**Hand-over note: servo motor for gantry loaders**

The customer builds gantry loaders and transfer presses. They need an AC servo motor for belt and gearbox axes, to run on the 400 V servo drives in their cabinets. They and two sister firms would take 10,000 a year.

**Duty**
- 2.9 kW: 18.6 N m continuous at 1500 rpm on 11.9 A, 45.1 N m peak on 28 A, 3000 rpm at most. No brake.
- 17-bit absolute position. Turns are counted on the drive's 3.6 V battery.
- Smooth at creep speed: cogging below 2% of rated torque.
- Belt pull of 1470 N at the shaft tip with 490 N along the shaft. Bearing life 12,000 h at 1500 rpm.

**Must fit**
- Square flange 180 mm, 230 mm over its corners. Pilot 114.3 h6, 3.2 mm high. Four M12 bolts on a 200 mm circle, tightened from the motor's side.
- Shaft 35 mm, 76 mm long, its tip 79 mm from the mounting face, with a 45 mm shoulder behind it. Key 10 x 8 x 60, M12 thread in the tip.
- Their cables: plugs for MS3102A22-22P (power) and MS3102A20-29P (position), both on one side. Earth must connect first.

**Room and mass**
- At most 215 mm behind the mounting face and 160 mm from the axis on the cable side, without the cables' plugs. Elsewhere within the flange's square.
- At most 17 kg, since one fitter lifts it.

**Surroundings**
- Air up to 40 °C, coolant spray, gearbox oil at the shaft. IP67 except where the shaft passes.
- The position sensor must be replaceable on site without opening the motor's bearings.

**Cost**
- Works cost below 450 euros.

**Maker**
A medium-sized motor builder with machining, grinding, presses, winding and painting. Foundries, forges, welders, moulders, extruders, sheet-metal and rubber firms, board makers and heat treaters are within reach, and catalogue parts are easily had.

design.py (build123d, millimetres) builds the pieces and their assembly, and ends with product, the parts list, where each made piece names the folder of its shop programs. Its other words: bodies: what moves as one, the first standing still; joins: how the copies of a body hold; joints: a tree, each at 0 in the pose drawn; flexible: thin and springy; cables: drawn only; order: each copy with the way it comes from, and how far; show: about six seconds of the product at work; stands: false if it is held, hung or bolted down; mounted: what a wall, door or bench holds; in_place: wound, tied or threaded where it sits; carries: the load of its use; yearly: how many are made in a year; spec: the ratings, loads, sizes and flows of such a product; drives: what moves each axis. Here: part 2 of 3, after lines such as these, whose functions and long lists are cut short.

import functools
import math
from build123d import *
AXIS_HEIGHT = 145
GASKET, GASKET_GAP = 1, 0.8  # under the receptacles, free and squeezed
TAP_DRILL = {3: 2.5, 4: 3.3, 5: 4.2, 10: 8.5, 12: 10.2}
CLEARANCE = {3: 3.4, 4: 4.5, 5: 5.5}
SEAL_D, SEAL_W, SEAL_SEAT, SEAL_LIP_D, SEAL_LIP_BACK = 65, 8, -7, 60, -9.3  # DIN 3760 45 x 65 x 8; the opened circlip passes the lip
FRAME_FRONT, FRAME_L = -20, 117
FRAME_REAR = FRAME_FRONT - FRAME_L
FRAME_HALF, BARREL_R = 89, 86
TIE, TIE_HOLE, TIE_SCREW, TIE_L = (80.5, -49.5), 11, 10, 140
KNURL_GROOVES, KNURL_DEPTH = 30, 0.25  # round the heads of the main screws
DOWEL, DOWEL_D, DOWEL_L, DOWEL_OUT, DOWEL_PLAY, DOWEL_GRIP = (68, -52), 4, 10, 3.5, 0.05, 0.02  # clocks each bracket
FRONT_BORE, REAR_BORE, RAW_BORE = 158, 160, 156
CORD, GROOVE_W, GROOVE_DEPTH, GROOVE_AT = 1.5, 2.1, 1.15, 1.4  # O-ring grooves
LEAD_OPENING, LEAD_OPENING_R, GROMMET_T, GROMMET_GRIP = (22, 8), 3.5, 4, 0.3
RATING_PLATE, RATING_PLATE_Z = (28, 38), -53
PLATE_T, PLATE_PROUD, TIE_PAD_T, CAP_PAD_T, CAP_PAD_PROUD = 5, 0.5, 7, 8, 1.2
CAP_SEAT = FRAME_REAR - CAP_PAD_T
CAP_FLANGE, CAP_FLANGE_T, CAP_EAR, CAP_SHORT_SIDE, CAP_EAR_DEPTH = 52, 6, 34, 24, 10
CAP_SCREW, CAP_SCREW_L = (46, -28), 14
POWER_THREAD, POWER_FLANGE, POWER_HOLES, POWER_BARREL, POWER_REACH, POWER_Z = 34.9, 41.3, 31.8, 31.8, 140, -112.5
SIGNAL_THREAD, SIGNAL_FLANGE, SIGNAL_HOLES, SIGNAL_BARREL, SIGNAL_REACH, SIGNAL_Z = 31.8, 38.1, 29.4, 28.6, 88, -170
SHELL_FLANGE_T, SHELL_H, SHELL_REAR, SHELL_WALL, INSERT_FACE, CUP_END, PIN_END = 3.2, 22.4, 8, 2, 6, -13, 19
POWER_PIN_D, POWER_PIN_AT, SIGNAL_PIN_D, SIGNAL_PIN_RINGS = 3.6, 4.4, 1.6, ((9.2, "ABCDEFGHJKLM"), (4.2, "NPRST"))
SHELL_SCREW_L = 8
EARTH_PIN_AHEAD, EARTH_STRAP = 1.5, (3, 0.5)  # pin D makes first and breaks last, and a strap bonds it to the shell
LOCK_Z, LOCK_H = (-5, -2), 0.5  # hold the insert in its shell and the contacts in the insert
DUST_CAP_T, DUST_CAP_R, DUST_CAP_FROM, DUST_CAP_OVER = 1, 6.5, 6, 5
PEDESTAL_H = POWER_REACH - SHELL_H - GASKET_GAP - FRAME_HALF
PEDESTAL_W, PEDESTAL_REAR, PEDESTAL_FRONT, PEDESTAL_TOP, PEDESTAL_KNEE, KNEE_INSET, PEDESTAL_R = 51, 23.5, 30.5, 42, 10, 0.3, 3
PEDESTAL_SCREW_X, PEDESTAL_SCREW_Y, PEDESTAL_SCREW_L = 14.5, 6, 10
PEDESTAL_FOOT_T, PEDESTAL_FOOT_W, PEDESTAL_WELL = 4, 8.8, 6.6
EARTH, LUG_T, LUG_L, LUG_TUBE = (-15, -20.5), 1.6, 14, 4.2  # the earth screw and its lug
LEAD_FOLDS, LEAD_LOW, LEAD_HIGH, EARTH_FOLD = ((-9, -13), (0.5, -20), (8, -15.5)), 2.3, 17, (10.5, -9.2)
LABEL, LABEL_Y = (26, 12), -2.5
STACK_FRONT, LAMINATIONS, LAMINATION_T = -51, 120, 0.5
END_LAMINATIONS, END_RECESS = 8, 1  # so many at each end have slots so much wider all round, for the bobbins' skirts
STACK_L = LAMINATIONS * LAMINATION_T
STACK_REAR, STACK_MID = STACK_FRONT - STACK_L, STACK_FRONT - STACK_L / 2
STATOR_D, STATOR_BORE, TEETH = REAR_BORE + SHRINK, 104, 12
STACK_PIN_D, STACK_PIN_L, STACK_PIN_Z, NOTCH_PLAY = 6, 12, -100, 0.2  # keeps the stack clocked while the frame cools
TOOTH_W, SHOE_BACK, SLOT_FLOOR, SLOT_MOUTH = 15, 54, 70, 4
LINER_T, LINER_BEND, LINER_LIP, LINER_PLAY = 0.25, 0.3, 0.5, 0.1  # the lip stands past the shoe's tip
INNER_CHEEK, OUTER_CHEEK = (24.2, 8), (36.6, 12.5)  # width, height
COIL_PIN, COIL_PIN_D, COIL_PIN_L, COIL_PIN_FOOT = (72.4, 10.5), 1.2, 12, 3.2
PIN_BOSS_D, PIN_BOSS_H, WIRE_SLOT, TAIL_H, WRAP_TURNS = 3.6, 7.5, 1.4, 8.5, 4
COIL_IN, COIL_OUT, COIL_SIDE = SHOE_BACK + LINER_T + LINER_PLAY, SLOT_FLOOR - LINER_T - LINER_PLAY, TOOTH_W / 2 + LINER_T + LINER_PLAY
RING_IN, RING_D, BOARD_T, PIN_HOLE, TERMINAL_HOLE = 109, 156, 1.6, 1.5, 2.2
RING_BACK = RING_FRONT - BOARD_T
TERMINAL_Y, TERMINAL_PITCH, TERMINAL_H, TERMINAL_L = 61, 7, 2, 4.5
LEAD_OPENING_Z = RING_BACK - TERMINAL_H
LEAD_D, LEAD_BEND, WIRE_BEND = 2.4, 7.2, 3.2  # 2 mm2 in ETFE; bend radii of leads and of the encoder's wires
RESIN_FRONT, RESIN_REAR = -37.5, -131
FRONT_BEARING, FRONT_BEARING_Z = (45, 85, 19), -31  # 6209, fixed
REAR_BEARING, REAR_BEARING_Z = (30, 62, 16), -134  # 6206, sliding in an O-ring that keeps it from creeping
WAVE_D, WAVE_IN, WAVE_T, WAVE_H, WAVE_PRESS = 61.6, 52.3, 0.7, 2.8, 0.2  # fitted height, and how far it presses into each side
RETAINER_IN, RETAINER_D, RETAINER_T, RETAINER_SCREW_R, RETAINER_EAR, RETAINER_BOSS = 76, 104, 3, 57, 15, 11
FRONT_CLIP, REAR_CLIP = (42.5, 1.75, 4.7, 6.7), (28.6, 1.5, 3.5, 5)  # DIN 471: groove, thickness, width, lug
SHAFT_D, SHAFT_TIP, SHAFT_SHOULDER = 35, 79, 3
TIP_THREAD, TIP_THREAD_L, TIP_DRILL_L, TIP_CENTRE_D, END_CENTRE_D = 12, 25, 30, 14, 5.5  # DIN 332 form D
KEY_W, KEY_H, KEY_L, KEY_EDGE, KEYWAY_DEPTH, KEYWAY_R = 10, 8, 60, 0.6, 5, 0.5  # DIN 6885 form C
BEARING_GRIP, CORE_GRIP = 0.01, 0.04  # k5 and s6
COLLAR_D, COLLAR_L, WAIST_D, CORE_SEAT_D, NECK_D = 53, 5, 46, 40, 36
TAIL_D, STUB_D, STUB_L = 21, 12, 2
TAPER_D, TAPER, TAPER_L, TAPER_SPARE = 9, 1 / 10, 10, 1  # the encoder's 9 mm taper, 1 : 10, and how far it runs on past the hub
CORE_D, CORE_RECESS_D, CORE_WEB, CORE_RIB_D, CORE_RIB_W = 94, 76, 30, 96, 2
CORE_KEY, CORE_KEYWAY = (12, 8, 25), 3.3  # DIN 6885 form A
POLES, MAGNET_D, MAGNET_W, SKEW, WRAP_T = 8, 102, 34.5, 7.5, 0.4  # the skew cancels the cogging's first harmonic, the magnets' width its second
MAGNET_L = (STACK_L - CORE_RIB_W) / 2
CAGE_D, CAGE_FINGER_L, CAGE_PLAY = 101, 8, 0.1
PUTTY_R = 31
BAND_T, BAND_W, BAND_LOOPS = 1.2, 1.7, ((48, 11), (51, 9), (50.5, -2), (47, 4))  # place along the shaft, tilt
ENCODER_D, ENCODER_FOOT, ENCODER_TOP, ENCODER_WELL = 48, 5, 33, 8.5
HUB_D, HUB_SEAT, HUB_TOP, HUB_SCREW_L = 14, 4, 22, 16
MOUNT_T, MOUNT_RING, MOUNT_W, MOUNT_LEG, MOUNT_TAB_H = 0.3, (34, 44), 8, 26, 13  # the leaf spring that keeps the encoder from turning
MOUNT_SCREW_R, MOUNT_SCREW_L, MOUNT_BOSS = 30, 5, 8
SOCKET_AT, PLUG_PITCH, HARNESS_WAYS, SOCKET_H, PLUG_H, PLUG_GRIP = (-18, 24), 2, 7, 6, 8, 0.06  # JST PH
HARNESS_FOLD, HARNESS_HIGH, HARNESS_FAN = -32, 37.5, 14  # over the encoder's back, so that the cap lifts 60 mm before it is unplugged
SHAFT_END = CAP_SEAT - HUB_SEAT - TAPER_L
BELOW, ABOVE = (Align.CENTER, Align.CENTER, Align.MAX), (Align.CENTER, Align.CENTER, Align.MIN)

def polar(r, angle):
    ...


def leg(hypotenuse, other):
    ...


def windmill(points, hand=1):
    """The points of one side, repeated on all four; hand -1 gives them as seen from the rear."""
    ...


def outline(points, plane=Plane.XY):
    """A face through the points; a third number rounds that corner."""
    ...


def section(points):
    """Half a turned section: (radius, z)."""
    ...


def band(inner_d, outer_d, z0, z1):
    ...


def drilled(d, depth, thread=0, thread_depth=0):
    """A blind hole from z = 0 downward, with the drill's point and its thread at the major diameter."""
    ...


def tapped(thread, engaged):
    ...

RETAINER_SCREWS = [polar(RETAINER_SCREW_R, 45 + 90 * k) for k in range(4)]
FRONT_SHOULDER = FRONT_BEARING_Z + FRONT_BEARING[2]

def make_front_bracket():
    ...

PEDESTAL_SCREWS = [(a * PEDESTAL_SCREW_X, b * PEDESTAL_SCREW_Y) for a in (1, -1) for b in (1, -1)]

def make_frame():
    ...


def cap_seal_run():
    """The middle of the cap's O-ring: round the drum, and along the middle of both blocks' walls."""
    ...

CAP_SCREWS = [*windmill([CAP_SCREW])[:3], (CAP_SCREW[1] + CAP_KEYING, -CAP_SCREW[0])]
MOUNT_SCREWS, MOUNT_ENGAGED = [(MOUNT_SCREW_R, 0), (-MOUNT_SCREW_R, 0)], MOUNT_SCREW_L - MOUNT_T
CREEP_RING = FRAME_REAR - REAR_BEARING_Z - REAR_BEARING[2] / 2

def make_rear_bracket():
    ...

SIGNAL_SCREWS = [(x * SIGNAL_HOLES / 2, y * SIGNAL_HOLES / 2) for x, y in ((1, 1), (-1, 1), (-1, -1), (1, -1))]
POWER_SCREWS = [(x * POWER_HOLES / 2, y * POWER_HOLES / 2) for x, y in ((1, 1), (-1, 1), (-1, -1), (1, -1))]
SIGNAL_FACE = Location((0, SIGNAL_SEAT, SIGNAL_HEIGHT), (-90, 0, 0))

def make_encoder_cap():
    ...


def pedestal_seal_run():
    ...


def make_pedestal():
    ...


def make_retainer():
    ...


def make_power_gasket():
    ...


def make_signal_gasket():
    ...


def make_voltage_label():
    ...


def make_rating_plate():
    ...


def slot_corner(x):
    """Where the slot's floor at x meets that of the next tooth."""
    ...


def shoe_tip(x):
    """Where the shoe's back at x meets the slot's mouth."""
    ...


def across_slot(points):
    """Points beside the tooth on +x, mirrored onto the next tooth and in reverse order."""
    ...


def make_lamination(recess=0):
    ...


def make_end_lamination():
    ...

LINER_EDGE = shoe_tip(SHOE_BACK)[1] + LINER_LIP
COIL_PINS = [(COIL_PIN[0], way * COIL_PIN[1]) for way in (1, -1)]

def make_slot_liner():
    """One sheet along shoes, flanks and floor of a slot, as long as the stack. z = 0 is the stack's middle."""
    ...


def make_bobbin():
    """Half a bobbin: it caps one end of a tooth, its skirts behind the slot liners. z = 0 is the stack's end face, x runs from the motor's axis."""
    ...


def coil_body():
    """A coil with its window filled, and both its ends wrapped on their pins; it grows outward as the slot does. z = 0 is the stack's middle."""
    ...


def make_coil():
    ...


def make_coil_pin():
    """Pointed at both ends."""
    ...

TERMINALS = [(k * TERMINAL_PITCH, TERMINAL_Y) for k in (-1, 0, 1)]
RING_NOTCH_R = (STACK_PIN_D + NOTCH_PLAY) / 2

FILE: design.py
RING_NOTCH = FRAME_HALF - STACK_PIN_L - NOTCH_PLAY + RING_NOTCH_R


def make_connection_ring():
    """Its notch is in line with the stack's: one guide rod clocks both."""
    with BuildPart() as ring:
        with BuildSketch():
            Circle(RING_D / 2)
            Circle(RING_IN / 2, mode=Mode.SUBTRACT)
            with Locations((0, RING_NOTCH)):
                Circle(RING_NOTCH_R, mode=Mode.SUBTRACT)
            with PolarLocations(0, TEETH), Locations(*COIL_PINS):
                Circle(PIN_HOLE / 2, mode=Mode.SUBTRACT)
            with Locations(*TERMINALS):
                Circle(TERMINAL_HOLE / 2, mode=Mode.SUBTRACT)
        extrude(amount=BOARD_T)
    return ring.part


def make_lead_terminal():
    """A right-angle crimp terminal: its pin stands in the board, its barrel points along y."""
    with BuildPart() as terminal:
        Cylinder(TERMINAL_HOLE / 2 - 0.1, BOARD_T, align=BELOW)
        Box(3, 3, TERMINAL_H + 1.5, align=ABOVE)
        with BuildSketch(Plane.XZ):
            with Locations((0, TERMINAL_H)):
                Circle(1.9)
                Circle(1.15, mode=Mode.SUBTRACT)
        extrude(amount=-TERMINAL_L)
    return terminal.part


def make_grommet():
    """It grips the three leads and dams the resin."""
    with BuildPart() as grommet:
        with BuildSketch():
            RectangleRounded(*[side + GROMMET_GRIP for side in LEAD_OPENING], LEAD_OPENING_R + GROMMET_GRIP / 2)
            with GridLocations(TERMINAL_PITCH, 0, len(TERMINALS), 1):
                Circle((LEAD_D - GROMMET_GRIP) / 2, mode=Mode.SUBTRACT)
        extrude(amount=GROMMET_T)
    return grommet.part


def make_encapsulation():
    """Resin round both end windings, the terminals and between the coils; the bore stays bare. z = 0 is the stack's middle."""
    half, ring_back = STACK_L / 2, RING_BACK - STACK_MID
    lined = [shoe_tip(SHOE_BACK - 6), shoe_tip(SHOE_BACK), (SHOE_BACK, LINER_EDGE + LINER_PLAY), (COIL_IN, LINER_EDGE + LINER_PLAY), (COIL_IN, COIL_SIDE), (COIL_OUT, COIL_SIDE)]
    with BuildPart() as wound_tooth:
        add(coil_body())
        for x0, x1, (width, height) in ((SHOE_BACK - END_RECESS, COIL_IN, INNER_CHEEK), (COIL_OUT, SLOT_FLOOR + END_RECESS, OUTER_CHEEK)):
            with Locations(((x0 + x1) / 2, 0)):
                Box(x1 - x0, width + 0.2, STACK_L + 2 * height)  # with room for the gate's mark
        with Locations(*COIL_PINS):
            Cylinder(PIN_BOSS_D / 2, STACK_L + 2 * PIN_BOSS_H)
            Cylinder(COIL_PIN_D / 2, half + COIL_PIN_FOOT + COIL_PIN_L, align=BELOW)
    with BuildPart() as resin:
        with BuildSketch(Plane.XY.offset(-half)):
            with PolarLocations(0, TEETH):
                add(outline([*lined, slot_corner(COIL_OUT), *across_slot(lined)]))
            Circle(STATOR_BORE / 2, mode=Mode.SUBTRACT)
        extrude(amount=STACK_L)
        revolve(band(STATOR_BORE, FRONT_BORE, half, RESIN_FRONT - STACK_MID), Axis.Z)
        revolve(band(STATOR_BORE, REAR_BORE, RESIN_REAR - STACK_MID, -half), Axis.Z)
        with PolarLocations(0, TEETH):
            add(wound_tooth.part, mode=Mode.SUBTRACT)
        revolve(band(RING_IN, RING_D, ring_back, ring_back + BOARD_T), Axis.Z, mode=Mode.SUBTRACT)
        with Locations(*[Location((x, y, ring_back), (0, 180, 0)) for x, y in TERMINALS]):
            add(make_lead_terminal(), mode=Mode.SUBTRACT)
            with Locations(Location((0, 0, TERMINAL_H), (-90, 0, 0))):
                Cylinder(LEAD_D / 2, FRAME_HALF - TERMINAL_Y, align=ABOVE, mode=Mode.SUBTRACT)
    return resin.part


# ---------------------------------------------------------------- rotor
def shaft_front():
    """From the tip to the collar."""
    end, seat, groove = SHAFT_D / 2, (FRONT_BEARING[0] + BEARING_GRIP) / 2, FRONT_CLIP[0] / 2
    return [(end - 1, SHAFT_TIP), (end, SHAFT_TIP - 1), (end, SHAFT_SHOULDER, 0.8), (seat - 1, SHAFT_SHOULDER), (seat, SHAFT_SHOULDER - 2),
            (seat, FRONT_SHOULDER + FRONT_CLIP[1] + 0.1), (groove, FRONT_SHOULDER + FRONT_CLIP[1] + 0.1), (groove, FRONT_SHOULDER), (seat, FRONT_SHOULDER),
            (seat, FRONT_BEARING_Z, 0.8), (COLLAR_D / 2 - 0.5, FRONT_BEARING_Z), (COLLAR_D / 2, FRONT_BEARING_Z - 0.5)]


def taper(height):
    """Radius and z of the encoder's taper, so far from the hub's mouth."""
    return (TAPER_D - TAPER * height) / 2, CAP_SEAT - HUB_SEAT - height


def shaft_rear():
    """From the encoder's end to the collar."""
    stub, tail, seat, groove, core = STUB_D / 2, TAIL_D / 2, (REAR_BEARING[0] + BEARING_GRIP) / 2, REAR_CLIP[0] / 2, (CORE_SEAT_D + CORE_GRIP) / 2
    small, large = taper(TAPER_L - 0.5), taper(-TAPER_SPARE)
    hub, seat_end, seat_front, collar = large[1] + STUB_L, REAR_BEARING_Z - 4.5, REAR_BEARING_Z + REAR_BEARING[2], FRONT_BEARING_Z - COLLAR_L
    core_rear, core_front = STACK_MID - CORE_WEB / 2, STACK_MID + CORE_WEB / 2
    return [(small[0] - 0.5, SHAFT_END), small, large, (stub, large[1]), (stub, hub, 0.8),
            (tail - 0.5, hub), (tail, hub + 0.5), (tail, seat_end, 0.8), (seat - 0.5, seat_end), (seat, seat_end + 0.8),
            (seat, REAR_BEARING_Z - REAR_CLIP[1] - 0.1), (groove, REAR_BEARING_Z - REAR_CLIP[1] - 0.1), (groove, REAR_BEARING_Z), (seat, REAR_BEARING_Z),
            (seat, seat_front, 0.8), (NECK_D / 2 - 0.5, seat_front), (NECK_D / 2, seat_front + 0.5), (NECK_D / 2, core_rear - 1.5, 0.8), (core - 0.5, core_rear - 1.5), (core, core_rear),
            (core, core_front, 0.8), (WAIST_D / 2 - 0.5, core_front), (WAIST_D / 2, core_front + 0.5), (WAIST_D / 2, collar, 0.8), (COLLAR_D / 2 - 0.5, collar), (COLLAR_D / 2, collar + 0.5)]


HUB_ENGAGED = HUB_SCREW_L - (HUB_TOP - HUB_SEAT - TAPER_L)
KEYWAY = Location(Plane((0, 0, 0), x_dir=(0, 0, -1), z_dir=(0, -1, 0)))


def keyway(length, width):
    with BuildPart() as cutter:
        with BuildSketch():
            SlotOverall(length, width)
        extrude(amount=KEY_H)
        fillet(cutter.faces().sort_by(Axis.Z)[0].edges(), KEYWAY_R)
    return cutter.part


def make_shaft():
    with BuildPart() as shaft:
        revolve(section([(0, SHAFT_TIP), *shaft_front(), *shaft_rear()[::-1], (0, SHAFT_END)]), Axis.Z)
        with Locations((0, 0, SHAFT_TIP)):
            add(drilled(TAP_DRILL[TIP_THREAD], TIP_DRILL_L, TIP_THREAD, TIP_THREAD_L), mode=Mode.SUBTRACT)
            Cone(0, TIP_CENTRE_D / 2, TIP_CENTRE_D / 2 * math.sqrt(3), align=BELOW, mode=Mode.SUBTRACT)
        with Locations(Location((0, 0, SHAFT_END), (180, 0, 0))):
            add(tapped(4, HUB_ENGAGED), mode=Mode.SUBTRACT)
            Cone(0, END_CENTRE_D / 2, END_CENTRE_D / 2 * math.sqrt(3), align=BELOW, mode=Mode.SUBTRACT)
        for d, z, length, width in ((SHAFT_D, SHAFT_TIP, 2 * KEY_L, KEY_W), (CORE_SEAT_D, STACK_MID, CORE_KEY[2], CORE_KEY[0])):
            with Locations(Pos(0, KEYWAY_DEPTH - d / 2, z) * KEYWAY):
                add(keyway(length, width), mode=Mode.SUBTRACT)
    return shaft.part


def make_key(length, width, height):
    """DIN 6885 form A."""
    with BuildPart() as key:
        with BuildSketch():
            SlotOverall(length, width)
        extrude(amount=height)
        chamfer(key.faces().sort_by(Axis.Z)[0].edges() + key.faces().sort_by(Axis.Z)[-1].edges(), KEY_EDGE)
    return key.part


def make_output_key():
    """One end square at x = 0, one end round."""
    with BuildPart() as key:
        add(make_key(2 * KEY_L, KEY_W, KEY_H))
        split(bisect_by=Plane.YZ)
    return key.part


# Half the core, from its middle plane to one end and back into the bore.
CORE_OUTSIDE = [(CORE_D / 2 - 0.5, STACK_L / 2), (CORE_D / 2, STACK_L / 2 - 0.5), (CORE_D / 2, CORE_RIB_W / 2), (CORE_RIB_D / 2, CORE_RIB_W / 2)]
CORE_INSIDE = [(CORE_RECESS_D / 2 + 0.5, STACK_L / 2), (CORE_RECESS_D / 2, STACK_L / 2 - 0.5), (CORE_RECESS_D / 2, CORE_WEB / 2, 2), (CORE_SEAT_D / 2 + 1, CORE_WEB / 2), (CORE_SEAT_D / 2, CORE_WEB / 2 - 1)]


def make_rotor_core():
    half = CORE_OUTSIDE[::-1] + CORE_INSIDE
    with BuildPart() as core:
        revolve(section(half + [(p[0], -p[1], *p[2:]) for p in half[::-1]]), Axis.Z)
        with Locations((CORE_SEAT_D / 2, 0)):
            Box(2 * CORE_KEYWAY, CORE_KEY[0], CORE_WEB, mode=Mode.SUBTRACT)
    return core.part


def make_magnet():
    with BuildPart() as magnet:
        with BuildSketch() as arc:
            Circle(MAGNET_D / 2)
            Circle(CORE_D / 2 + 0.02, mode=Mode.SUBTRACT)
            Rectangle(MAGNET_D, MAGNET_W, align=(Align.MIN, Align.CENTER), mode=Mode.INTERSECT)
            chamfer(arc.vertices().group_by(Axis.X)[-1] if len(arc.vertices()) == 4 else arc.vertices().group_by(Axis.X)[1], 1.5)
        extrude(amount=MAGNET_L)
        chamfer([e for e in magnet.edges().filter_by(GeomType.CIRCLE) if e.radius < CORE_D / 2 + 1], 0.4)
    return magnet.part


def make_magnet_cage():
    """A ring on the core's rib, with a finger in each gap of both rows: it sets the magnets' pitch and skew. They are glued on dead, and magnetised after balancing."""
    inner, outer, half_pole = CORE_RIB_D / 2 + CAGE_PLAY, CAGE_D / 2 - 0.3, math.pi / POLES
    side = lambda r: (r * math.sin(half_pole) - MAGNET_W / 2 - CAGE_PLAY) / math.cos(half_pole)
    with BuildPart() as finger:
        extrude(outline([(inner, -side(inner)), (outer, -side(outer)), (outer, side(outer)), (inner, side(inner))]), amount=CORE_RIB_W / 2 + CAGE_FINGER_L, taper=1)
    with BuildPart() as cage:
        revolve(band(CORE_RIB_D + CAGE_PLAY, CAGE_D, -CORE_RIB_W / 2, CORE_RIB_W / 2), Axis.Z)
        with Locations(Rot(0, 0, 0), Rot(180, 0, 0)), PolarLocations(0, POLES, 180 / POLES + SKEW / 2):
            add(finger.part)
    return cage.part


def make_magnet_wrap():
    with BuildPart() as wrap:
        revolve(band(MAGNET_D, MAGNET_D + 2 * WRAP_T, -STACK_L / 2, STACK_L / 2), Axis.Z)
    return wrap.part


def make_balance_putty():
    with BuildPart() as putty:
        revolve(section([(0, 0), (4, 0), (3.5, 3, 2.2), (0, 3)]), Axis.Z)
    return putty.part


def make_shipping_band():
    """One rubber band, wound four times round shaft and key."""
    top = SHAFT_D / 2 - KEYWAY_DEPTH + KEY_H
    touch = math.atan2(top, KEY_W / 2) - math.acos(SHAFT_D / 2 / math.hypot(top, KEY_W / 2))
    x, y = polar(SHAFT_D / 2, math.degrees(touch))
    with BuildSketch() as taut:
        Circle(SHAFT_D / 2)
        add(outline([(x, -y), (KEY_W / 2, -top), (-KEY_W / 2, -top), (-x, -y)]))
    with BuildSketch() as loop:
        add(taut.sketch)
        offset(amount=BAND_T)
        add(taut.sketch, mode=Mode.SUBTRACT)
    with BuildPart() as rubber:
        for z, tilt in BAND_LOOPS:
            with Locations(Location((0, 0, z), (-tilt, 0, 0))):
                Box(3 * SHAFT_D, 3 * SHAFT_D, BAND_W)
        extrude(loop.sketch, amount=SHAFT_TIP, dir=(0, 0, 1), mode=Mode.INTERSECT)
    return rubber.part


# ---------------------------------------------------------------- encoder
# A closed unit: its shaft runs in two bearings of its own, and its maker centres the disc and aligns lamp, mask and sensor. Its inside is not drawn
ENCODER_SOCKET = Location((0, *SOCKET_AT), (90, 0, 0))
SOCKET_W, SOCKET_T = PLUG_PITCH * (HARNESS_WAYS - 1) + 3.9, 4.5


def make_encoder():
    r, bore = ENCODER_D / 2, HUB_D / 2 + 0.05
    with BuildPart() as body:
        revolve(section([(bore, ENCODER_FOOT), (r, ENCODER_FOOT), (r, ENCODER_TOP, 1.5), (ENCODER_WELL / 2, ENCODER_TOP), (ENCODER_WELL / 2, HUB_TOP + 0.1), (bore, HUB_TOP + 0.1)]), Axis.Z)
        with Locations((0, SOCKET_AT[0], SOCKET_AT[1] - SOCKET_T / 2)):  # the step that the socket stands in
            Box(ENCODER_D, ENCODER_D, ENCODER_TOP, align=(Align.CENTER, Align.MAX, Align.MIN), mode=Mode.SUBTRACT)
    return body.part


def make_encoder_hub():
    """The encoder's shaft. The centre screw draws it onto the taper, and an M5 screw in the same hole pushes it off."""
    floor, hole = HUB_SEAT + TAPER_L + 2, TAP_DRILL[5] / 2
    with BuildPart() as hub:
        revolve(section([(taper(0.5)[0], HUB_SEAT + 0.5), (TAPER_D / 2 + 0.5, HUB_SEAT), (HUB_D / 2, HUB_SEAT), (HUB_D / 2, HUB_TOP), (hole, HUB_TOP), (hole, floor),
                         (taper(floor - HUB_SEAT)[0], floor)]), Axis.Z)
    return hub.part


def make_encoder_mount():
    """A gimbal of spring sheet: two legs stand on the bracket, two tabs hold the encoder. It is stiff about the axis, and follows the shaft every other way."""
    t, r, level, root = MOUNT_T, ENCODER_D / 2, HUB_SEAT - 0.5, MOUNT_RING[0] / 2 + 1
    toe = MOUNT_SCREW_R + MOUNT_W / 2 - 0.5
    with BuildPart() as mount:
        revolve(band(*MOUNT_RING, level, level + t), Axis.Z)
        for way in (1, -1):
            strip = [(root, level), (MOUNT_LEG, level), (MOUNT_LEG, 0), (toe, 0), (toe, t), (MOUNT_LEG + t, t), (MOUNT_LEG + t, level + t), (root, level + t)]
            tab = [(root, level), (r + t, level), (r + t, MOUNT_TAB_H), (r, MOUNT_TAB_H), (r, level + t), (root, level + t)]
            for points, plane in ((strip, Plane.XZ), (tab, Plane.YZ)):
                extrude(outline([(way * x, z) for x, z in points], plane), amount=MOUNT_W / 2, both=True)
        with Locations(*MOUNT_SCREWS):
            Hole(CLEARANCE[3] / 2)
    return mount.part


def ways():
    return [(PLUG_PITCH * (k - (HARNESS_WAYS - 1) / 2), 0) for k in range(HARNESS_WAYS)]


# ---------------------------------------------------------------- standard parts
def make_socket():
    """JST PH header, keyed by a window in one wall."""
    with BuildPart() as socket:
        Box(SOCKET_W, SOCKET_T, SOCKET_H, align=ABOVE)
        with Locations((0, 0, 1.5)):
            Box(SOCKET_W - 1, SOCKET_T - 1, SOCKET_H, align=ABOVE, mode=Mode.SUBTRACT)
            with Locations((0, 2, 0)):
                Box(SOCKET_W - 4.4, 1, SOCKET_H, align=ABOVE, mode=Mode.SUBTRACT)
    return socket.part


def make_plug():
    with BuildPart() as plug:
        with Locations((0, 0, 1.5)):
            Box(SOCKET_W - 1 + PLUG_GRIP, SOCKET_T - 1, PLUG_H - 1.5, align=ABOVE)
            with Locations((0, 1.9, 0)):
                Box(SOCKET_W - 4.6, 0.7, SOCKET_H - 1.5, align=ABOVE)
        with Locations((0, 0, PLUG_H)):
            Box(SOCKET_W, SOCKET_T, 1.2, align=BELOW)
            with Locations(*ways()):
                Cylinder(0.6, 3, align=BELOW, mode=Mode.SUBTRACT)
    return plug.part


def make_shell(thread, flange, barrel, screws):
    """A box-mounting receptacle; z = 0 is the back of its flange. Shell 22 has a 1 3/8-18 UNEF thread, shell 20 a 1 1/4-18 UNEF."""
    with BuildPart() as shell:
        with BuildSketch():
            RectangleRounded(flange, flange, 4)
            with Locations(*screws):
                Circle(1.6, mode=Mode.SUBTRACT)
        extrude(amount=SHELL_FLANGE_T)
        revolve(section([(0, -SHELL_REAR), (barrel / 2 - 0.5, -SHELL_REAR), (barrel / 2, 0.5 - SHELL_REAR), (barrel / 2, 1), (thread / 2 - 1, 1), (thread / 2 - 1, SHELL_FLANGE_T + 2),
                         (thread / 2, SHELL_FLANGE_T + 3), (thread / 2, SHELL_H - 1), (thread / 2 - 1, SHELL_H), (0, SHELL_H)]), Axis.Z)
        Hole(barrel / 2 - 1.5)
        revolve(band(0, barrel - 3 + 2 * LOCK_H, *LOCK_Z), Axis.Z, mode=Mode.SUBTRACT)
        with Locations((0, 0, INSERT_FACE)):
            Cylinder(thread / 2 - SHELL_WALL, SHELL_H, align=ABOVE, mode=Mode.SUBTRACT)
        with Locations((thread / 2 - SHELL_WALL, 0, INSERT_FACE)):  # the key
            Box(2, 2.4, SHELL_H - INSERT_FACE - 1.5, align=ABOVE)
    return shell.part


POWER_PINS = {pin: (x * POWER_PIN_AT, y * POWER_PIN_AT) for pin, (x, y) in zip("ABCD", ((-1, 1), (1, 1), (1, -1), (-1, -1)))}
SIGNAL_PINS = {pin: polar(r, 360 * k / len(ring)) for r, ring in SIGNAL_PIN_RINGS for k, pin in enumerate(ring)}


def make_contact_insert(barrel, pins, pin_d):
    """Its maker seals it to the shell and round each contact."""
    with BuildPart() as insert:
        with BuildSketch(Plane.XY.offset(-SHELL_REAR)):
            Circle(barrel / 2 - 1.5)
            with Locations(*pins):
                Circle(pin_d / 2, mode=Mode.SUBTRACT)
        extrude(amount=SHELL_REAR + INSERT_FACE)
        revolve(band(barrel - 3.5, barrel - 3 + 2 * LOCK_H, *LOCK_Z), Axis.Z)
        with Locations(*[(x, y, LOCK_Z[0]) for x, y in pins]):
            Cylinder(pin_d / 2 + LOCK_H, LOCK_Z[1] - LOCK_Z[0], align=ABOVE, mode=Mode.SUBTRACT)
    return insert.part


def make_contact(d, tip=PIN_END):
    """A pin with a solder cup at its back."""
    with BuildPart() as pin:
        revolve(section([(0, CUP_END + 4), (d * 0.35, CUP_END + 4), (d * 0.35, CUP_END), (d / 2, CUP_END), (d / 2, tip, d * 0.45), (0, tip)]), Axis.Z)
        revolve(band(0, d + 2 * LOCK_H, *LOCK_Z), Axis.Z)
    return pin.part


def make_earth_contact():
    """The long pin, with its strap across the insert's back to the shell."""
    with BuildPart() as pin:
        add(make_contact(POWER_PIN_D, PIN_END + EARTH_PIN_AHEAD))
        with Locations(Location((0, 0, -SHELL_REAR), (0, 0, 225))):
            Box(POWER_BARREL / 2 - 0.6 - math.hypot(*POWER_PINS["D"]), *EARTH_STRAP, align=(Align.MIN, Align.CENTER, Align.MAX))
    return pin.part


def make_dust_cap(thread):
    r, top = thread / 2 - 0.03, SHELL_H + DUST_CAP_OVER
    with BuildPart() as cap:
        revolve(section([(r, DUST_CAP_FROM), (r + DUST_CAP_T, DUST_CAP_FROM), (r + DUST_CAP_T, top, DUST_CAP_R), (0, top), (0, top - DUST_CAP_T), (r, top - DUST_CAP_T, DUST_CAP_R - DUST_CAP_T)]), Axis.Z)
    return cap.part


def make_bearing_inner(bore, outside, width):
    depth = (outside - bore) / 2
    with BuildPart() as ring:
        revolve(section([(bore / 2, 0, 1.1), (bore / 2 + 0.3 * depth, 0), (bore / 2 + 0.3 * depth, width), (bore / 2, width, 1.1)]), Axis.Z)
        with Locations((0, 0, width / 2)):
            Torus((bore + outside) / 4, 0.3 * depth + 0.01, mode=Mode.SUBTRACT)
    return ring.part


def make_bearing_outer(bore, outside, width):
    """The outer ring with both its seals."""
    depth = (outside - bore) / 2
    with BuildPart() as ring:
        revolve(section([(outside / 2 - 0.3 * depth, 0), (outside / 2, 0, 1.1), (outside / 2, width, 1.1), (outside / 2 - 0.3 * depth, width)]), Axis.Z)
        for z in (0.5, width - 1.5):
            revolve(band(bore + 0.6 * depth + 0.04, outside - 0.5 * depth, z, z + 1), Axis.Z)
        with Locations((0, 0, width / 2)):
            Torus((bore + outside) / 4, 0.3 * depth + 0.01, mode=Mode.SUBTRACT)
    return ring.part


def make_bearing_balls(bore, outside, width, count):
    """The balls in their cage."""
    middle = (bore + outside) / 4
    with BuildPart() as balls:
        revolve(band(2 * middle - 3, 2 * middle + 3, width / 2 - 0.6, width / 2 + 0.6), Axis.Z)
        with Locations((0, 0, width / 2)), PolarLocations(middle, count, 180 / count):
            Sphere(0.15 * (outside - bore))
    return balls.part


def make_oil_seal():
    """z = 0 is the air side, with the dust lip; the sprung lip faces the fluid. Grease fills the room between the lips."""
    r, h, w = FRONT_BEARING[0] / 2, (SEAL_D - FRONT_BEARING[0]) / 2, SEAL_W
    ring = [(0.93, 0), (1, 0.1), (1, 0.9), (0.93, 1), (0.76, 1), (0.72, 0.95), (0.72, 0.28)]
    lip = [(0.3, 0.28), (0.25, 0.42), (0.3, 0.56), (0.3, 0.76), (0.36, 0.8), (0.36, 0.88), (0.3, 0.95), (0.23, 0.95), (0, 0.72), (0.205, 0.28), (0.22, 0)]
    with BuildPart() as seal:
        revolve(section([(r + a * h, b * w) for a, b in ring] + [(r + a * w, b * w) for a, b in lip]), Axis.Z)
        revolve(section([(r + a * w, b * w) for a, b in ((0.25, 0.02), (0.25, 0.2), (0, 0.1), (0, 0.04))]), Axis.Z)  # the dust lip
        with Locations((0, 0, 0.66 * w)):
            Torus(r + 0.34 * w, 0.07 * w)  # the garter spring
    return seal.part


def make_o_ring(bore):
    with BuildPart() as ring:
        Torus(bore / 2 - GROOVE_DEPTH + CORD / 2, CORD / 2)
    return ring.part


def make_creep_ring():
    with BuildPart() as ring:
        Torus(REAR_BEARING[1] / 2 + GROOVE_DEPTH - CORD / 2, CORD / 2)
    return ring.part


def make_face_seal(run):
    """An O-ring as it lies in a face groove whose mouth is z = 0."""
    path = Pos(0, 0, CORD / 2 - GROOVE_DEPTH) * run.wire()
    first = path.edges().filter_by(GeomType.LINE)[0]
    with BuildPart() as ring:
        with BuildSketch(Plane(first @ 0, x_dir=(0, 0, 1), z_dir=first % 0)):
            Circle(CORD / 2)
        sweep(path=path)
    return ring.part


def make_wave_washer():
    wave = (WAVE_H - WAVE_T) / 2 + WAVE_PRESS
    rim = lambda d: Edge.make_spline([(*polar(d / 2, a), wave + wave * math.cos(math.radians(3 * a))) for a in range(0, 360, 10)], periodic=True)
    with BuildPart() as washer:
        extrude(Face.make_surface_from_curves(rim(WAVE_IN), rim(WAVE_D)), amount=WAVE_T, dir=(0, 0, 1))
    return washer.part


def make_circlip(groove, thickness, width, lug):
    inner, gap = groove / 2, 1.2 * width
    across = (gap + width) / 2
    with BuildPart() as ring:
        with BuildSketch():
            with Locations((0, 0.2 * width)):
                Circle(inner + 0.8 * width)
            with Locations((-across, -0.6 * inner), (across, -0.6 * inner)):
                Rectangle(width, inner + lug, align=(Align.CENTER, Align.MAX))
            Circle(inner + lug, mode=Mode.INTERSECT)
            Circle(inner, mode=Mode.SUBTRACT)
            Rectangle(gap, inner + 2 * lug, align=(Align.CENTER, Align.MAX), mode=Mode.SUBTRACT)
            with Locations(*[(way * across, -leg(inner + 0.6 * lug, across)) for way in (1, -1)]):
                Circle(width / 4, mode=Mode.SUBTRACT)
        extrude(amount=thickness)
    return ring.part


def shank(d, length):
    lead = min(0.12 * d, 0.6)
    return [(0, -length), (d / 2 - lead, -length), (d / 2, lead - length), (d / 2, 0)]


def make_socket_screw(d, length, head_d, key, head_h=None):
    """ISO 4762; with a head height, the button head of ISO 7380."""
    head = [(head_d / 2, 0), (head_d / 2, 0.15 * head_h), (head_d * 0.42, 0.6 * head_h), (head_d * 0.24, head_h)] if head_h else [(head_d / 2, 0), (head_d / 2, d, d / 7)]
    top = head_h or d
    with BuildPart() as screw:
        revolve(section([*shank(d, length), *head, (0, top)]), Axis.Z)
        with BuildSketch(Plane.XY.offset(top)):
            RegularPolygon(key / 2, 6, major_radius=False)
        extrude(amount=-0.55 * top, mode=Mode.SUBTRACT)
    return screw.part


def make_main_screw():
    """Its head is knurled."""
    head = 1.6 * TIE_SCREW
    with BuildPart() as screw:
        add(make_socket_screw(TIE_SCREW, TIE_L, head, 8))
        with BuildSketch(Plane.XY.offset(1)), PolarLocations(head / 2, KNURL_GROOVES):
            RegularPolygon(KNURL_DEPTH, 4)
        extrude(amount=TIE_SCREW, mode=Mode.SUBTRACT)
    return screw.part


def make_pan_screw(d, length, head_d, head_h):
    """ISO 7045."""
    with BuildPart() as screw:
        revolve(section([*shank(d, length), (head_d / 2, 0), (head_d / 2, head_h, 0.55 * head_h), (0, head_h)]), Axis.Z)
        with Locations((0, 0, head_h)), PolarLocations(0, 2, angular_range=180):
            Box(d, d / 4, 0.6 * head_h, align=BELOW, mode=Mode.SUBTRACT)
    return screw.part


def make_spring_washer(hole, outside, thickness):
    """DIN 7980, pressed flat."""
    with BuildPart() as washer:
        revolve(band(hole, outside, 0, thickness), Axis.Z)
        with Locations(Location((outside / 2, 0, thickness / 2), (30, 0, 0))):
            Box(outside / 2, 0.12 * thickness + 0.1, 4 * thickness, mode=Mode.SUBTRACT)
    return washer.part


def make_dowel(d, length):
    with BuildPart() as dowel:
        Cylinder(d / 2, length, align=ABOVE)
        chamfer(dowel.edges().filter_by(GeomType.CIRCLE), d / 10)
    return dowel.part


def make_earth_lug():
    with BuildPart() as lug:
        with BuildSketch():
            Circle(4)
            Rectangle(LUG_L - 6, LUG_TUBE - 1, align=(Align.MIN, Align.CENTER))
            Circle(2.15, mode=Mode.SUBTRACT)
        extrude(amount=LUG_T)
        with BuildSketch(Plane.YZ.offset(LUG_L)), Locations((0, LUG_TUBE / 2 + 0.05)):
            Circle(LUG_TUBE / 2)
            Circle(1.3, mode=Mode.SUBTRACT)
        extrude(amount=-7)
    return lug.part


def make_ring(hole, outside, z0, z1):
    with BuildPart() as ring:
        revolve(band(hole, outside, z0, z1), Axis.Z)
        chamfer(ring.edges().filter_by(GeomType.CIRCLE), 0.2)
    return ring.part


# ---------------------------------------------------------------- places
MOTOR = Location(Plane((0, 0, AXIS_HEIGHT), x_dir=(0, -1, 0), z_dir=(1, 0, 0)))
FLIP = Rot(0, 180, 0)


def at(z, x=0, y=0):
    return MOTOR * Pos(x, y, z)


REAR = at(CAP_SEAT) * FLIP
BRACKET = at(FRAME_REAR) * FLIP
PEDESTAL = at(POWER_Z, y=FRAME_HALF) * Rot(-90, 0, 0)
POWER = PEDESTAL * Pos(0, 0, PEDESTAL_H + GASKET_GAP)
SIGNAL = REAR * SIGNAL_FACE * Pos(0, 0, GASKET_GAP)
SQUEEZED = Pos(0, 0, -(GASKET + GASKET_GAP) / 2)  # a gasket lies in the middle of the gap under its flange
EARTH_LUG = PEDESTAL * Pos(*EARTH)
SLOPE = (PEDESTAL_W / 2 - KNEE_INSET - PEDESTAL_TOP / 2, PEDESTAL_H - PEDESTAL_KNEE)
LABEL_PLACE = PEDESTAL * Location(Plane((PEDESTAL_TOP / 2 + 0.58 * SLOPE[0], LABEL_Y, PEDESTAL_H - 0.58 * SLOPE[1]), x_dir=(0, 1, 0), z_dir=(SLOPE[1], 0, SLOPE[0])))
TOOTH_TURNS = [Rot(0, 0, 360 * k / TEETH) for k in range(TEETH)]
MAGNET_ANGLES = [[360 * k / POLES + way * SKEW / 2 for k in range(POLES)] for way in (1, -1)]
SHEETS = [at(STACK_FRONT - LAMINATION_T * (k + 1)) for k in range(LAMINATIONS)]
FRONT_END, REAR_END = at(STACK_FRONT), at(STACK_REAR) * Rot(180, 0, 0)
RING_GROOVE = GROOVE_AT + GROOVE_W / 2
M10_WASHER, M4_WASHER = (10.5, 16, 1), (4.1, 7, 1.2)  # both drawn pressed flat

if __name__ == "__main__":
    lamination, end_lamination, liner, bobbin, coil, coil_pin = make_lamination(), make_end_lamination(), make_slot_liner(), make_bobbin(), make_coil(), make_coil_pin()
    terminal, magnet, putty, dowel = make_lead_terminal(), make_magnet(), make_balance_putty(), make_dowel(DOWEL_D, DOWEL_L)
    main_screw, main_washer = make_main_screw(), make_ring(*M10_WASHER[:2], 0, M10_WASHER[2])
    retainer_screw, cap_screw, foot_screw = make_socket_screw(5, 12, 9.5, 3, 2.75), make_socket_screw(4, CAP_SCREW_L, 7, 3), make_socket_screw(3, PEDESTAL_SCREW_L, 5.5, 2.5)
    shell_screw, mount_screw = make_pan_screw(3, SHELL_SCREW_L, 5.6, 2.4), make_socket_screw(3, MOUNT_SCREW_L, 5.5, 2.5)
    power_pin, signal_pin = make_contact(POWER_PIN_D), make_contact(SIGNAL_PIN_D)
    assembly = Compound(children=[
        MOTOR * make_front_bracket(),  # Front bracket-1
        at(FRAME_REAR) * make_frame(),  # Frame-1
        BRACKET * make_rear_bracket(),  # Rear bracket-1
        REAR * make_encoder_cap(),  # Encoder cap-1
        PEDESTAL * make_pedestal(),  # Pedestal-1
        *[BRACKET * Pos(x, y, TIE_PAD_T) * main_washer for x, y in windmill([TIE], -1)],  # Main spring washer
        *[BRACKET * Pos(x, y, TIE_PAD_T + M10_WASHER[2]) * main_screw for x, y in windmill([TIE], -1)],  # Main screw
        *[at(z, *DOWEL) * dowel for z in (FRAME_FRONT + DOWEL_OUT - DOWEL_L, FRAME_REAR - DOWEL_OUT)],  # Dowel
        at(FRAME_FRONT - RING_GROOVE) * make_o_ring(FRONT_BORE),  # Front O-ring-1
        at(FRAME_REAR + RING_GROOVE) * make_o_ring(REAR_BORE),  # Rear O-ring-1

        *[place * lamination for place in SHEETS[END_LAMINATIONS:-END_LAMINATIONS]],  # Stator lamination
        *[place * end_lamination for place in SHEETS[:END_LAMINATIONS] + SHEETS[-END_LAMINATIONS:]],  # End lamination
        at(STACK_PIN_Z, y=FRAME_HALF) * Rot(90, 0, 0) * make_dowel(STACK_PIN_D, STACK_PIN_L),  # Stack pin-1
        *[end * turn * bobbin for end in (FRONT_END, REAR_END) for turn in TOOTH_TURNS],  # Bobbin half
        *[at(STACK_MID) * turn * liner for turn in TOOTH_TURNS],  # Slot liner
        *[REAR_END * turn * Pos(x, y, COIL_PIN_FOOT) * coil_pin for turn in TOOTH_TURNS for x, y in COIL_PINS],  # Coil pin
        *[at(STACK_MID) * turn * coil for turn in TOOTH_TURNS],  # Coil
        at(RING_BACK) * make_connection_ring(),  # Connection ring-1
        *[at(RING_BACK, x, y) * FLIP * terminal for x, y in TERMINALS],  # Lead terminal
        at(LEAD_OPENING_Z, y=REAR_BORE / 2) * Rot(-90, 0, 0) * make_grommet(),  # Lead grommet-1
        at(STACK_MID) * make_encapsulation(),  # Encapsulation-1
        MOTOR * make_shaft(),  # Shaft-1
        at(SHAFT_TIP, y=KEYWAY_DEPTH - SHAFT_D / 2) * KEYWAY * make_output_key(),  # Output key-1
        MOTOR * make_shipping_band(),  # Shipping band-1
        at(STACK_MID, y=KEYWAY_DEPTH - CORE_SEAT_D / 2) * KEYWAY * make_key(CORE_KEY[2], *CORE_KEY[:2]),  # Core key-1
        at(STACK_MID) * Rot(0, 0, -90) * make_rotor_core(),  # Rotor core-1
        *[at(z) * Rot(0, 0, a) * magnet for z, row in zip((STACK_FRONT - MAGNET_L, STACK_REAR), MAGNET_ANGLES) for a in row],  # Magnet
        at(STACK_MID) * make_magnet_cage(),  # Magnet cage-1
        at(STACK_MID) * make_magnet_wrap(),  # Magnet wrap-1
        *[at(STACK_MID) * side * Pos(0, PUTTY_R, CORE_WEB / 2) * putty for side in (Rot(0, 0, 0), FLIP)],  # Balance putty
        at(FRONT_BEARING_Z) * make_bearing_inner(*FRONT_BEARING),  # Front bearing inner ring-1
        at(FRONT_BEARING_Z) * make_bearing_outer(*FRONT_BEARING),  # Front bearing outer ring-1
        at(FRONT_BEARING_Z) * make_bearing_balls(*FRONT_BEARING, 10),  # Front bearing balls-1
        at(REAR_BEARING_Z) * make_bearing_inner(*REAR_BEARING),  # Rear bearing inner ring-1
        at(REAR_BEARING_Z) * make_bearing_outer(*REAR_BEARING),  # Rear bearing outer ring-1
        at(REAR_BEARING_Z) * make_bearing_balls(*REAR_BEARING, 9),  # Rear bearing balls-1
        at(FRONT_SHOULDER) * make_circlip(*FRONT_CLIP),  # Front circlip-1
        at(REAR_BEARING_Z - REAR_CLIP[1]) * make_circlip(*REAR_CLIP),  # Rear circlip-1
        at(REAR_BEARING_Z - WAVE_H - WAVE_PRESS) * make_wave_washer(),  # Wave washer-1
        BRACKET * Pos(0, 0, CREEP_RING) * make_creep_ring(),  # Bearing O-ring-1
        at(FRONT_BEARING_Z - RETAINER_T) * make_retainer(),  # Bearing retainer-1
        *[at(FRONT_BEARING_Z - RETAINER_T, x, y) * FLIP * retainer_screw for x, y in RETAINER_SCREWS],  # Retainer screw
        at(SEAL_SEAT) * make_oil_seal(),  # Oil seal-1
        EARTH_LUG * make_earth_lug(),  # Earth lug-1
        EARTH_LUG * Pos(0, 0, LUG_T) * make_spring_washer(*M4_WASHER),  # Earth spring washer-1
        EARTH_LUG * Pos(0, 0, LUG_T + M4_WASHER[2]) * make_socket_screw(4, 8, 7, 3),  # Earth screw-1
        PEDESTAL * FLIP * make_face_seal(pedestal_seal_run()),  # Pedestal O-ring-1
        *[PEDESTAL * Pos(x, y, PEDESTAL_FOOT_T) * foot_screw for x, y in PEDESTAL_SCREWS],  # Pedestal screw
        POWER * SQUEEZED * make_power_gasket(),  # Power gasket-1
        POWER * make_shell(POWER_THREAD, POWER_FLANGE, POWER_BARREL, POWER_SCREWS),  # Power receptacle-1
        POWER * make_contact_insert(POWER_BARREL, POWER_PINS.values(), POWER_PIN_D),  # Power insert-1
        *[POWER * Pos(*POWER_PINS[pin]) * power_pin for pin in "ABC"],  # Power pin
        POWER * Pos(*POWER_PINS["D"]) * make_earth_contact(),  # Earth pin-1
        POWER * make_dust_cap(POWER_THREAD),  # Power dust cap-1
        SIGNAL * SQUEEZED * make_signal_gasket(),  # Signal gasket-1
        SIGNAL * make_shell(SIGNAL_THREAD, SIGNAL_FLANGE, SIGNAL_BARREL, SIGNAL_SCREWS),  # Signal receptacle-1
        SIGNAL * make_contact_insert(SIGNAL_BARREL, SIGNAL_PINS.values(), SIGNAL_PIN_D),  # Signal insert-1
        *[SIGNAL * Pos(x, y) * signal_pin for x, y in SIGNAL_PINS.values()],  # Signal pin
        SIGNAL * make_dust_cap(SIGNAL_THREAD),  # Signal dust cap-1
        *[shell * Pos(x, y, SHELL_FLANGE_T) * shell_screw for shell, screws in ((POWER, POWER_SCREWS), (SIGNAL, SIGNAL_SCREWS)) for x, y in screws],  # Receptacle screw
        REAR * make_face_seal(cap_seal_run()),  # Cap O-ring-1
        *[REAR * Pos(x, y, CAP_FLANGE_T) * cap_screw for x, y in CAP_SCREWS],  # Cap screw
        REAR * make_encoder(),  # Encoder-1
        REAR * make_encoder_hub(),  # Encoder hub-1
        REAR * make_encoder_mount(),  # Encoder mount-1
        *[REAR * Pos(x, y, MOUNT_T) * mount_screw for x, y in MOUNT_SCREWS],  # Mount screw
        REAR * Pos(0, 0, HUB_TOP) * make_socket_screw(4, HUB_SCREW_L, 7, 3),  # Hub screw-1
        REAR * ENCODER_SOCKET * make_socket(),  # Harness socket-1
        REAR * ENCODER_SOCKET * make_plug(),  # Harness plug-1
        LABEL_PLACE * make_voltage_label(),  # Voltage label-1
        PEDESTAL * Pos(0, POWER_Z - RATING_PLATE_Z) * make_rating_plate(),  # Rating plate-1
    ])


# ---------------------------------------------------------------- product
def copies(piece, count, first=1):
    return [f"{piece}-{k}" for k in range(first, first + count)]


def through(place, point, way):
    """A cable's point and heading, given in a part's place."""
    here = (place * Pos(*point)).position
    return ["housing", [round(v, 2) for v in here], [round(v, 3) for v in ((place * Pos(*point) * Pos(*way)).position - here).normalized()]]


def bent(place, corners, radius):
    """A cable along straight runs, with an arc at each corner."""
    points = [Vector(corner) for corner in corners]
    runs = [(b - a).normalized() for a, b in zip(points, points[1:])]
    marks = [(points[0], runs[0])]
    for corner, before, after in zip(points[1:], runs, runs[1:]):
        reach = radius * math.tan(math.radians(before.get_angle(after)) / 2)
        marks += [(corner - before * reach, before), (corner + after * reach, after)]
    return [through(place, point, way) for point, way in [*marks, (points[-1], runs[-1])]]


def cup(place, shell, pin):
    """The mouth of a contact's solder cup, seen from a place."""
    return tuple((place.inverse() * shell * Pos(*pin, CUP_END)).position)


def phase_lead(terminal, fold, pin):
    """Up through the grommet, forward under the receptacle, down, and back along the frame to its cup."""
    start, end = (terminal[0], POWER_Z - LEAD_OPENING_Z), cup(PEDESTAL, POWER, POWER_PINS[pin])
    return bent(PEDESTAL, [(*start, terminal[1] + TERMINAL_L - FRAME_HALF), (*start, LEAD_HIGH), (*fold, LEAD_HIGH), (*fold, LEAD_LOW), (*end[:2], LEAD_LOW), end], LEAD_BEND)


def earth_lead():
    (x, y), end = EARTH_FOLD, cup(PEDESTAL, POWER, POWER_PINS["D"])
    level = end[2] - LEAD_BEND - 0.3
    return bent(PEDESTAL, [(EARTH[0] + LUG_L, EARTH[1], LUG_TUBE / 2), (x, EARTH[1], LUG_TUBE / 2), (x, y, level), (*end[:2], level), end], LEAD_BEND)


def harness_wire(way, pin, fan):
    """Out of the plug, over the encoder's back, and down to its cup."""
    x, (y, z), end = way[0], SOCKET_AT, cup(REAR, SIGNAL, SIGNAL_PINS[pin])
    return bent(REAR, [(x, y - PLUG_H, z), (x, HARNESS_FOLD, z), (x, HARNESS_FOLD, HARNESS_HIGH), (x, fan, HARNESS_HIGH), (end[0], fan + HARNESS_FAN, end[2]), end], WIRE_BEND)


TIP, BACK, KEY_SIDE, PLUG_SIDE = [1, 0, 0], [-1, 0, 0], [0, 0, 1], [0, 0, -1]
BLACK = "#1d1d1f paint"
POWER_UNIT = "waterproof receptacle JL04HV-2E22-22PE-B, IP67, 4 pins, 500 V 46 A, earth pin leading and bonded to the shell"
SIGNAL_UNIT = "waterproof receptacle 97F3102E20-29P, IP67, 17 pins, 500 V 13 A"
ENCODER_UNIT = "optical absolute encoder 48 mm, 17 bit, battery-backed turn count, RS-485, 5 V 0.5 W, rated to 105 C, own bearings, 9 mm taper bore, leaf spring mount"
FRONT_UNIT, REAR_UNIT = "deep groove ball bearing 6209-2RS C3, 45 x 85 x 19", "deep groove ball bearing 6206-2RS, 30 x 62 x 16"
STACK = copies("End lamination", END_LAMINATIONS) + copies("Stator lamination", LAMINATIONS - 2 * END_LAMINATIONS) + copies("End lamination", END_LAMINATIONS, END_LAMINATIONS + 1)
BOBBINS, LINERS, COILS, PINS, MAGNETS = copies("Bobbin half", 2 * TEETH), copies("Slot liner", TEETH), copies("Coil", TEETH), copies("Coil pin", 2 * TEETH), copies("Magnet", 2 * POLES)
LOCKED = {"Shaft-1": ["Hub screw-1"], "Front bracket-1": copies("Retainer screw", 4), "Rear bracket-1": copies("Mount screw", 2) + copies("Cap screw", 4),
          "Frame-1": copies("Pedestal screw", 4), "Pedestal-1": copies("Receptacle screw", 4), "Encoder cap-1": copies("Receptacle screw", 4, 5)}
# The receptacle's pin on each of the plug's ways, its wire's colour, and where it leaves the bundle
HARNESS = (("H", "red", 29), ("G", "black", 26), ("C", "blue", 29), ("D", "white", 26), ("T", "orange", 26), ("S", "grey", 32), ("J", "green", 35))

product = {
    "name": "AC servo motor 2.9 kW, 400 V, 180 mm flange",
    "yearly": 10000,
    "pieces": {
        "Front bracket": {"folder": "front_bracket", "material": "aluminium A356", "finish": BLACK},
        "Frame": {"folder": "frame", "material": "aluminium 6063-T6", "finish": BLACK},
        "Rear bracket": {"folder": "rear_bracket", "material": "aluminium A380", "finish": BLACK},
        "Encoder cap": {"folder": "encoder_cap", "material": "aluminium A380", "finish": BLACK},
        "Pedestal": {"folder": "pedestal", "material": "aluminium A380", "finish": BLACK},
        "Stator lamination": {"folder": "stator_lamination", "material": "electrical steel M400-50A", "finish": "steel"},
        "End lamination": {"folder": "end_lamination", "material": "electrical steel M400-50A", "finish": "steel"},
        "Slot liner": {"folder": "slot_liner", "material": "PET", "finish": "#f1ead2 plastic", "flexible": True},
        "Bobbin half": {"folder": "bobbin_half", "material": "PBT-GF30 V0", "finish": "#e8dfc4 plastic"},
        "Connection ring": {"folder": "connection_ring", "material": "FR4", "finish": "green plastic"},
        "Shaft": {"folder": "shaft", "material": "steel C45", "finish": "bright steel"},
        "Rotor core": {"folder": "rotor_core", "material": "mild steel S235", "finish": "steel"},
        "Magnet cage": {"folder": "magnet_cage", "material": "PBT-GF30", "finish": "black plastic"},
        "Bearing retainer": {"folder": "bearing_retainer", "material": "steel DC01", "finish": "zinc steel"},
        "Power gasket": {"folder": "power_gasket", "material": "rubber NBR", "finish": "black rubber"},
        "Signal gasket": {"folder": "signal_gasket", "material": "rubber NBR", "finish": "black rubber"},
        "Lead grommet": {"folder": "lead_grommet", "material": "rubber FKM", "finish": "black rubber"},
        "Voltage label": {"folder": "voltage_label", "material": "PET", "finish": "#1f86d0 plastic"},
        "Rating plate": {"folder": "rating_plate", "material": "PET", "finish": "white plastic"},
        # Wire, resin, tape and putty are bought, and take their shape in the motor; each is drawn as one solid
        "Coil": {"bought": "enamelled copper winding wire 0.67 mm, class 180, 156 turns", "material": "copper", "finish": "copper", "grams": 90},
        "Encapsulation": {"bought": "filled epoxy potting resin, class F", "material": "epoxy resin", "finish": "#6f6a5c plastic", "grams": 490},
        "Coil pin": {"bought": "coil former terminal pin 1.2 x 12, knurled foot, tinned brass, 10 A", "material": "brass, tinned", "finish": "tin", "grams": 0.11},
        "Lead terminal": {"bought": "right-angle board crimp terminal 1.5 to 2.5 mm2, 30 A", "material": "copper, tinned", "finish": "tin", "grams": 0.6},
        "Magnet": {"bought": "arc magnet, sintered neodymium N42SH, parallel grain, R51 x R47 x 34.5 x 29", "material": "neodymium magnet", "finish": "nickel", "grams": 30},
        "Magnet wrap": {"bought": "resin-impregnated glass banding tape 0.2 mm, two layers", "material": "glass fibre tape", "finish": "#d8cf9a plastic", "grams": 14},
        "Balance putty": {"bought": "epoxy balancing putty", "material": "epoxy resin", "finish": "grey plastic", "grams": 0.3},
        "Output key": {"bought": "parallel key DIN6885 C 10 x 8 x 60, steel C45", "material": "steel C45", "finish": "bright steel", "grams": 37},
        "Core key": {"bought": "parallel key DIN6885 A 12 x 8 x 25, steel C45", "material": "steel C45", "finish": "bright steel", "grams": 17},
        "Shipping band": {"bought": "rubber band 1.2 x 1.7", "material": "rubber", "finish": "#e39132 rubber", "grams": 0.9},
        "Front bearing inner ring": {"bought": FRONT_UNIT, "material": "bearing steel", "finish": "bright steel", "grams": 120},
        "Front bearing outer ring": {"bought": FRONT_UNIT, "material": "bearing steel", "finish": "bright steel", "grams": 225},
        "Front bearing balls": {"bought": FRONT_UNIT, "material": "bearing steel", "finish": "bright steel", "grams": 75},
        "Rear bearing inner ring": {"bought": REAR_UNIT, "material": "bearing steel", "finish": "bright steel", "grams": 55},
        "Rear bearing outer ring": {"bought": REAR_UNIT, "material": "bearing steel", "finish": "bright steel", "grams": 110},
        "Rear bearing balls": {"bought": REAR_UNIT, "material": "bearing steel", "finish": "bright steel", "grams": 35},
        "Front circlip": {"bought": "shaft circlip DIN 471 45 x 1.75, groove 42.5 x 1.85", "material": "spring steel", "finish": "blackened spring steel", "grams": 7.2, "flexible": True},
        "Rear circlip": {"bought": "shaft circlip DIN 471 30 x 1.5, groove 28.6 x 1.6", "material": "spring steel", "finish": "blackened spring steel", "grams": 3.3, "flexible": True},
        "Wave washer": {"bought": "wave spring washer for bearing 6206, 61.6 x 52.3 x 0.7, 120 N", "material": "spring steel", "finish": "bright steel", "grams": 4.6, "flexible": True},
        "Oil seal": {"bought": "rotary shaft seal 45 x 65 x 8, type AS, nbr", "material": "rubber", "finish": "black rubber", "grams": 30},
        "Front O-ring": {"bought": "O-ring 155 x 1.5, NBR", "material": "rubber NBR", "finish": "black rubber", "grams": 1.1},
        "Rear O-ring": {"bought": "O-ring 157 x 1.5, NBR", "material": "rubber NBR", "finish": "black rubber", "grams": 1.1},
        "Bearing O-ring": {"bought": "O-ring 61 x 1.5, NBR", "material": "rubber NBR", "finish": "black rubber", "grams": 0.4},
        "Pedestal O-ring": {"bought": "O-ring 56 x 1.5, NBR", "material": "rubber NBR", "finish": "black rubber", "grams": 0.4},
        "Cap O-ring": {"bought": "O-ring 102 x 1.5, NBR", "material": "rubber NBR", "finish": "black rubber", "grams": 0.7},
        "Dowel": {"bought": "ISO2338 4x10"},
        "Stack pin": {"bought": "ISO2338 6x12"},
        "Main screw": {"bought": "ISO4762 M10x140", "finish": "blackened steel"},
        "Main spring washer": {"bought": "serrated conical lock washer S10, 10.5 x 16 x 1", "material": "spring steel", "finish": "blackened steel", "grams": 0.9},
        "Retainer screw": {"bought": "ISO7380 M5x12"},
        "Cap screw": {"bought": "ISO4762 M4x14", "finish": "blackened steel"},
        "Pedestal screw": {"bought": "ISO4762 M3x10"},
        "Receptacle screw": {"bought": "ISO7045 M3x8"},
        "Earth screw": {"bought": "ISO4762 M4x8"},
        "Earth spring washer": {"bought": "spring lock washer M4, DIN 7980, square section, 4.1 x 7 x 1.2", "material": "zinc steel", "finish": "zinc steel", "grams": 0.2},
        "Earth lug": {"bought": "bare ring terminal 2.5 mm2, M4", "material": "copper, tinned", "finish": "tin", "grams": 1.2},
        "Mount screw": {"bought": "ISO4762 M3x5"},
        "Hub screw": {"bought": "ISO4762 M4x16"},
        "Power receptacle": {"bought": POWER_UNIT, "material": "aluminium", "finish": "#2c2e2b paint", "grams": 30},
        "Power insert": {"bought": POWER_UNIT, "material": "PBT plastic", "finish": "black plastic", "grams": 10},
        "Power pin": {"bought": POWER_UNIT, "material": "brass", "finish": "silver", "grams": 2.6},
        "Earth pin": {"bought": POWER_UNIT, "material": "brass", "finish": "silver", "grams": 2.8},
        "Signal receptacle": {"bought": SIGNAL_UNIT, "material": "aluminium", "finish": "#2c2e2b paint", "grams": 26},
        "Signal insert": {"bought": SIGNAL_UNIT, "material": "PBT plastic", "finish": "black plastic", "grams": 8},
        "Signal pin": {"bought": SIGNAL_UNIT, "material": "brass", "finish": "silver", "grams": 0.5},
        "Power dust cap": {"bought": "push-on vinyl dust cap for shell 22", "material": "soft PVC", "finish": "black plastic", "grams": 4},
        "Signal dust cap": {"bought": "push-on vinyl dust cap for shell 20", "material": "soft PVC", "finish": "black plastic", "grams": 3.5},
        "Encoder": {"bought": ENCODER_UNIT, "material": "aluminium", "finish": "#8a8c90 paint", "grams": 65},
        "Encoder hub": {"bought": ENCODER_UNIT, "material": "stainless steel", "finish": "stainless steel", "grams": 16},
        "Encoder mount": {"bought": ENCODER_UNIT, "material": "stainless spring steel", "finish": "stainless steel", "grams": 2.5, "flexible": True},
        "Harness socket": {"bought": ENCODER_UNIT, "material": "PA6", "finish": "white plastic", "grams": 0.4},
        "Harness plug": {"bought": "JST PH plug PHR-7, 2 A", "material": "PA6", "finish": "white plastic", "grams": 0.4},
    },
    "bodies": {
        "housing": ["Front bracket-1", "Frame-1"],
        "rotor": ["Shaft-1", "Output key-1", "Shipping band-1", "Core key-1", "Rotor core-1", *MAGNETS, "Magnet cage-1", "Magnet wrap-1", *copies("Balance putty", 2), "Front bearing inner ring-1",
                  "Front bearing balls-1", "Rear bearing inner ring-1", "Rear bearing balls-1", "Front circlip-1", "Rear circlip-1", "Encoder hub-1", "Hub screw-1"],
    },
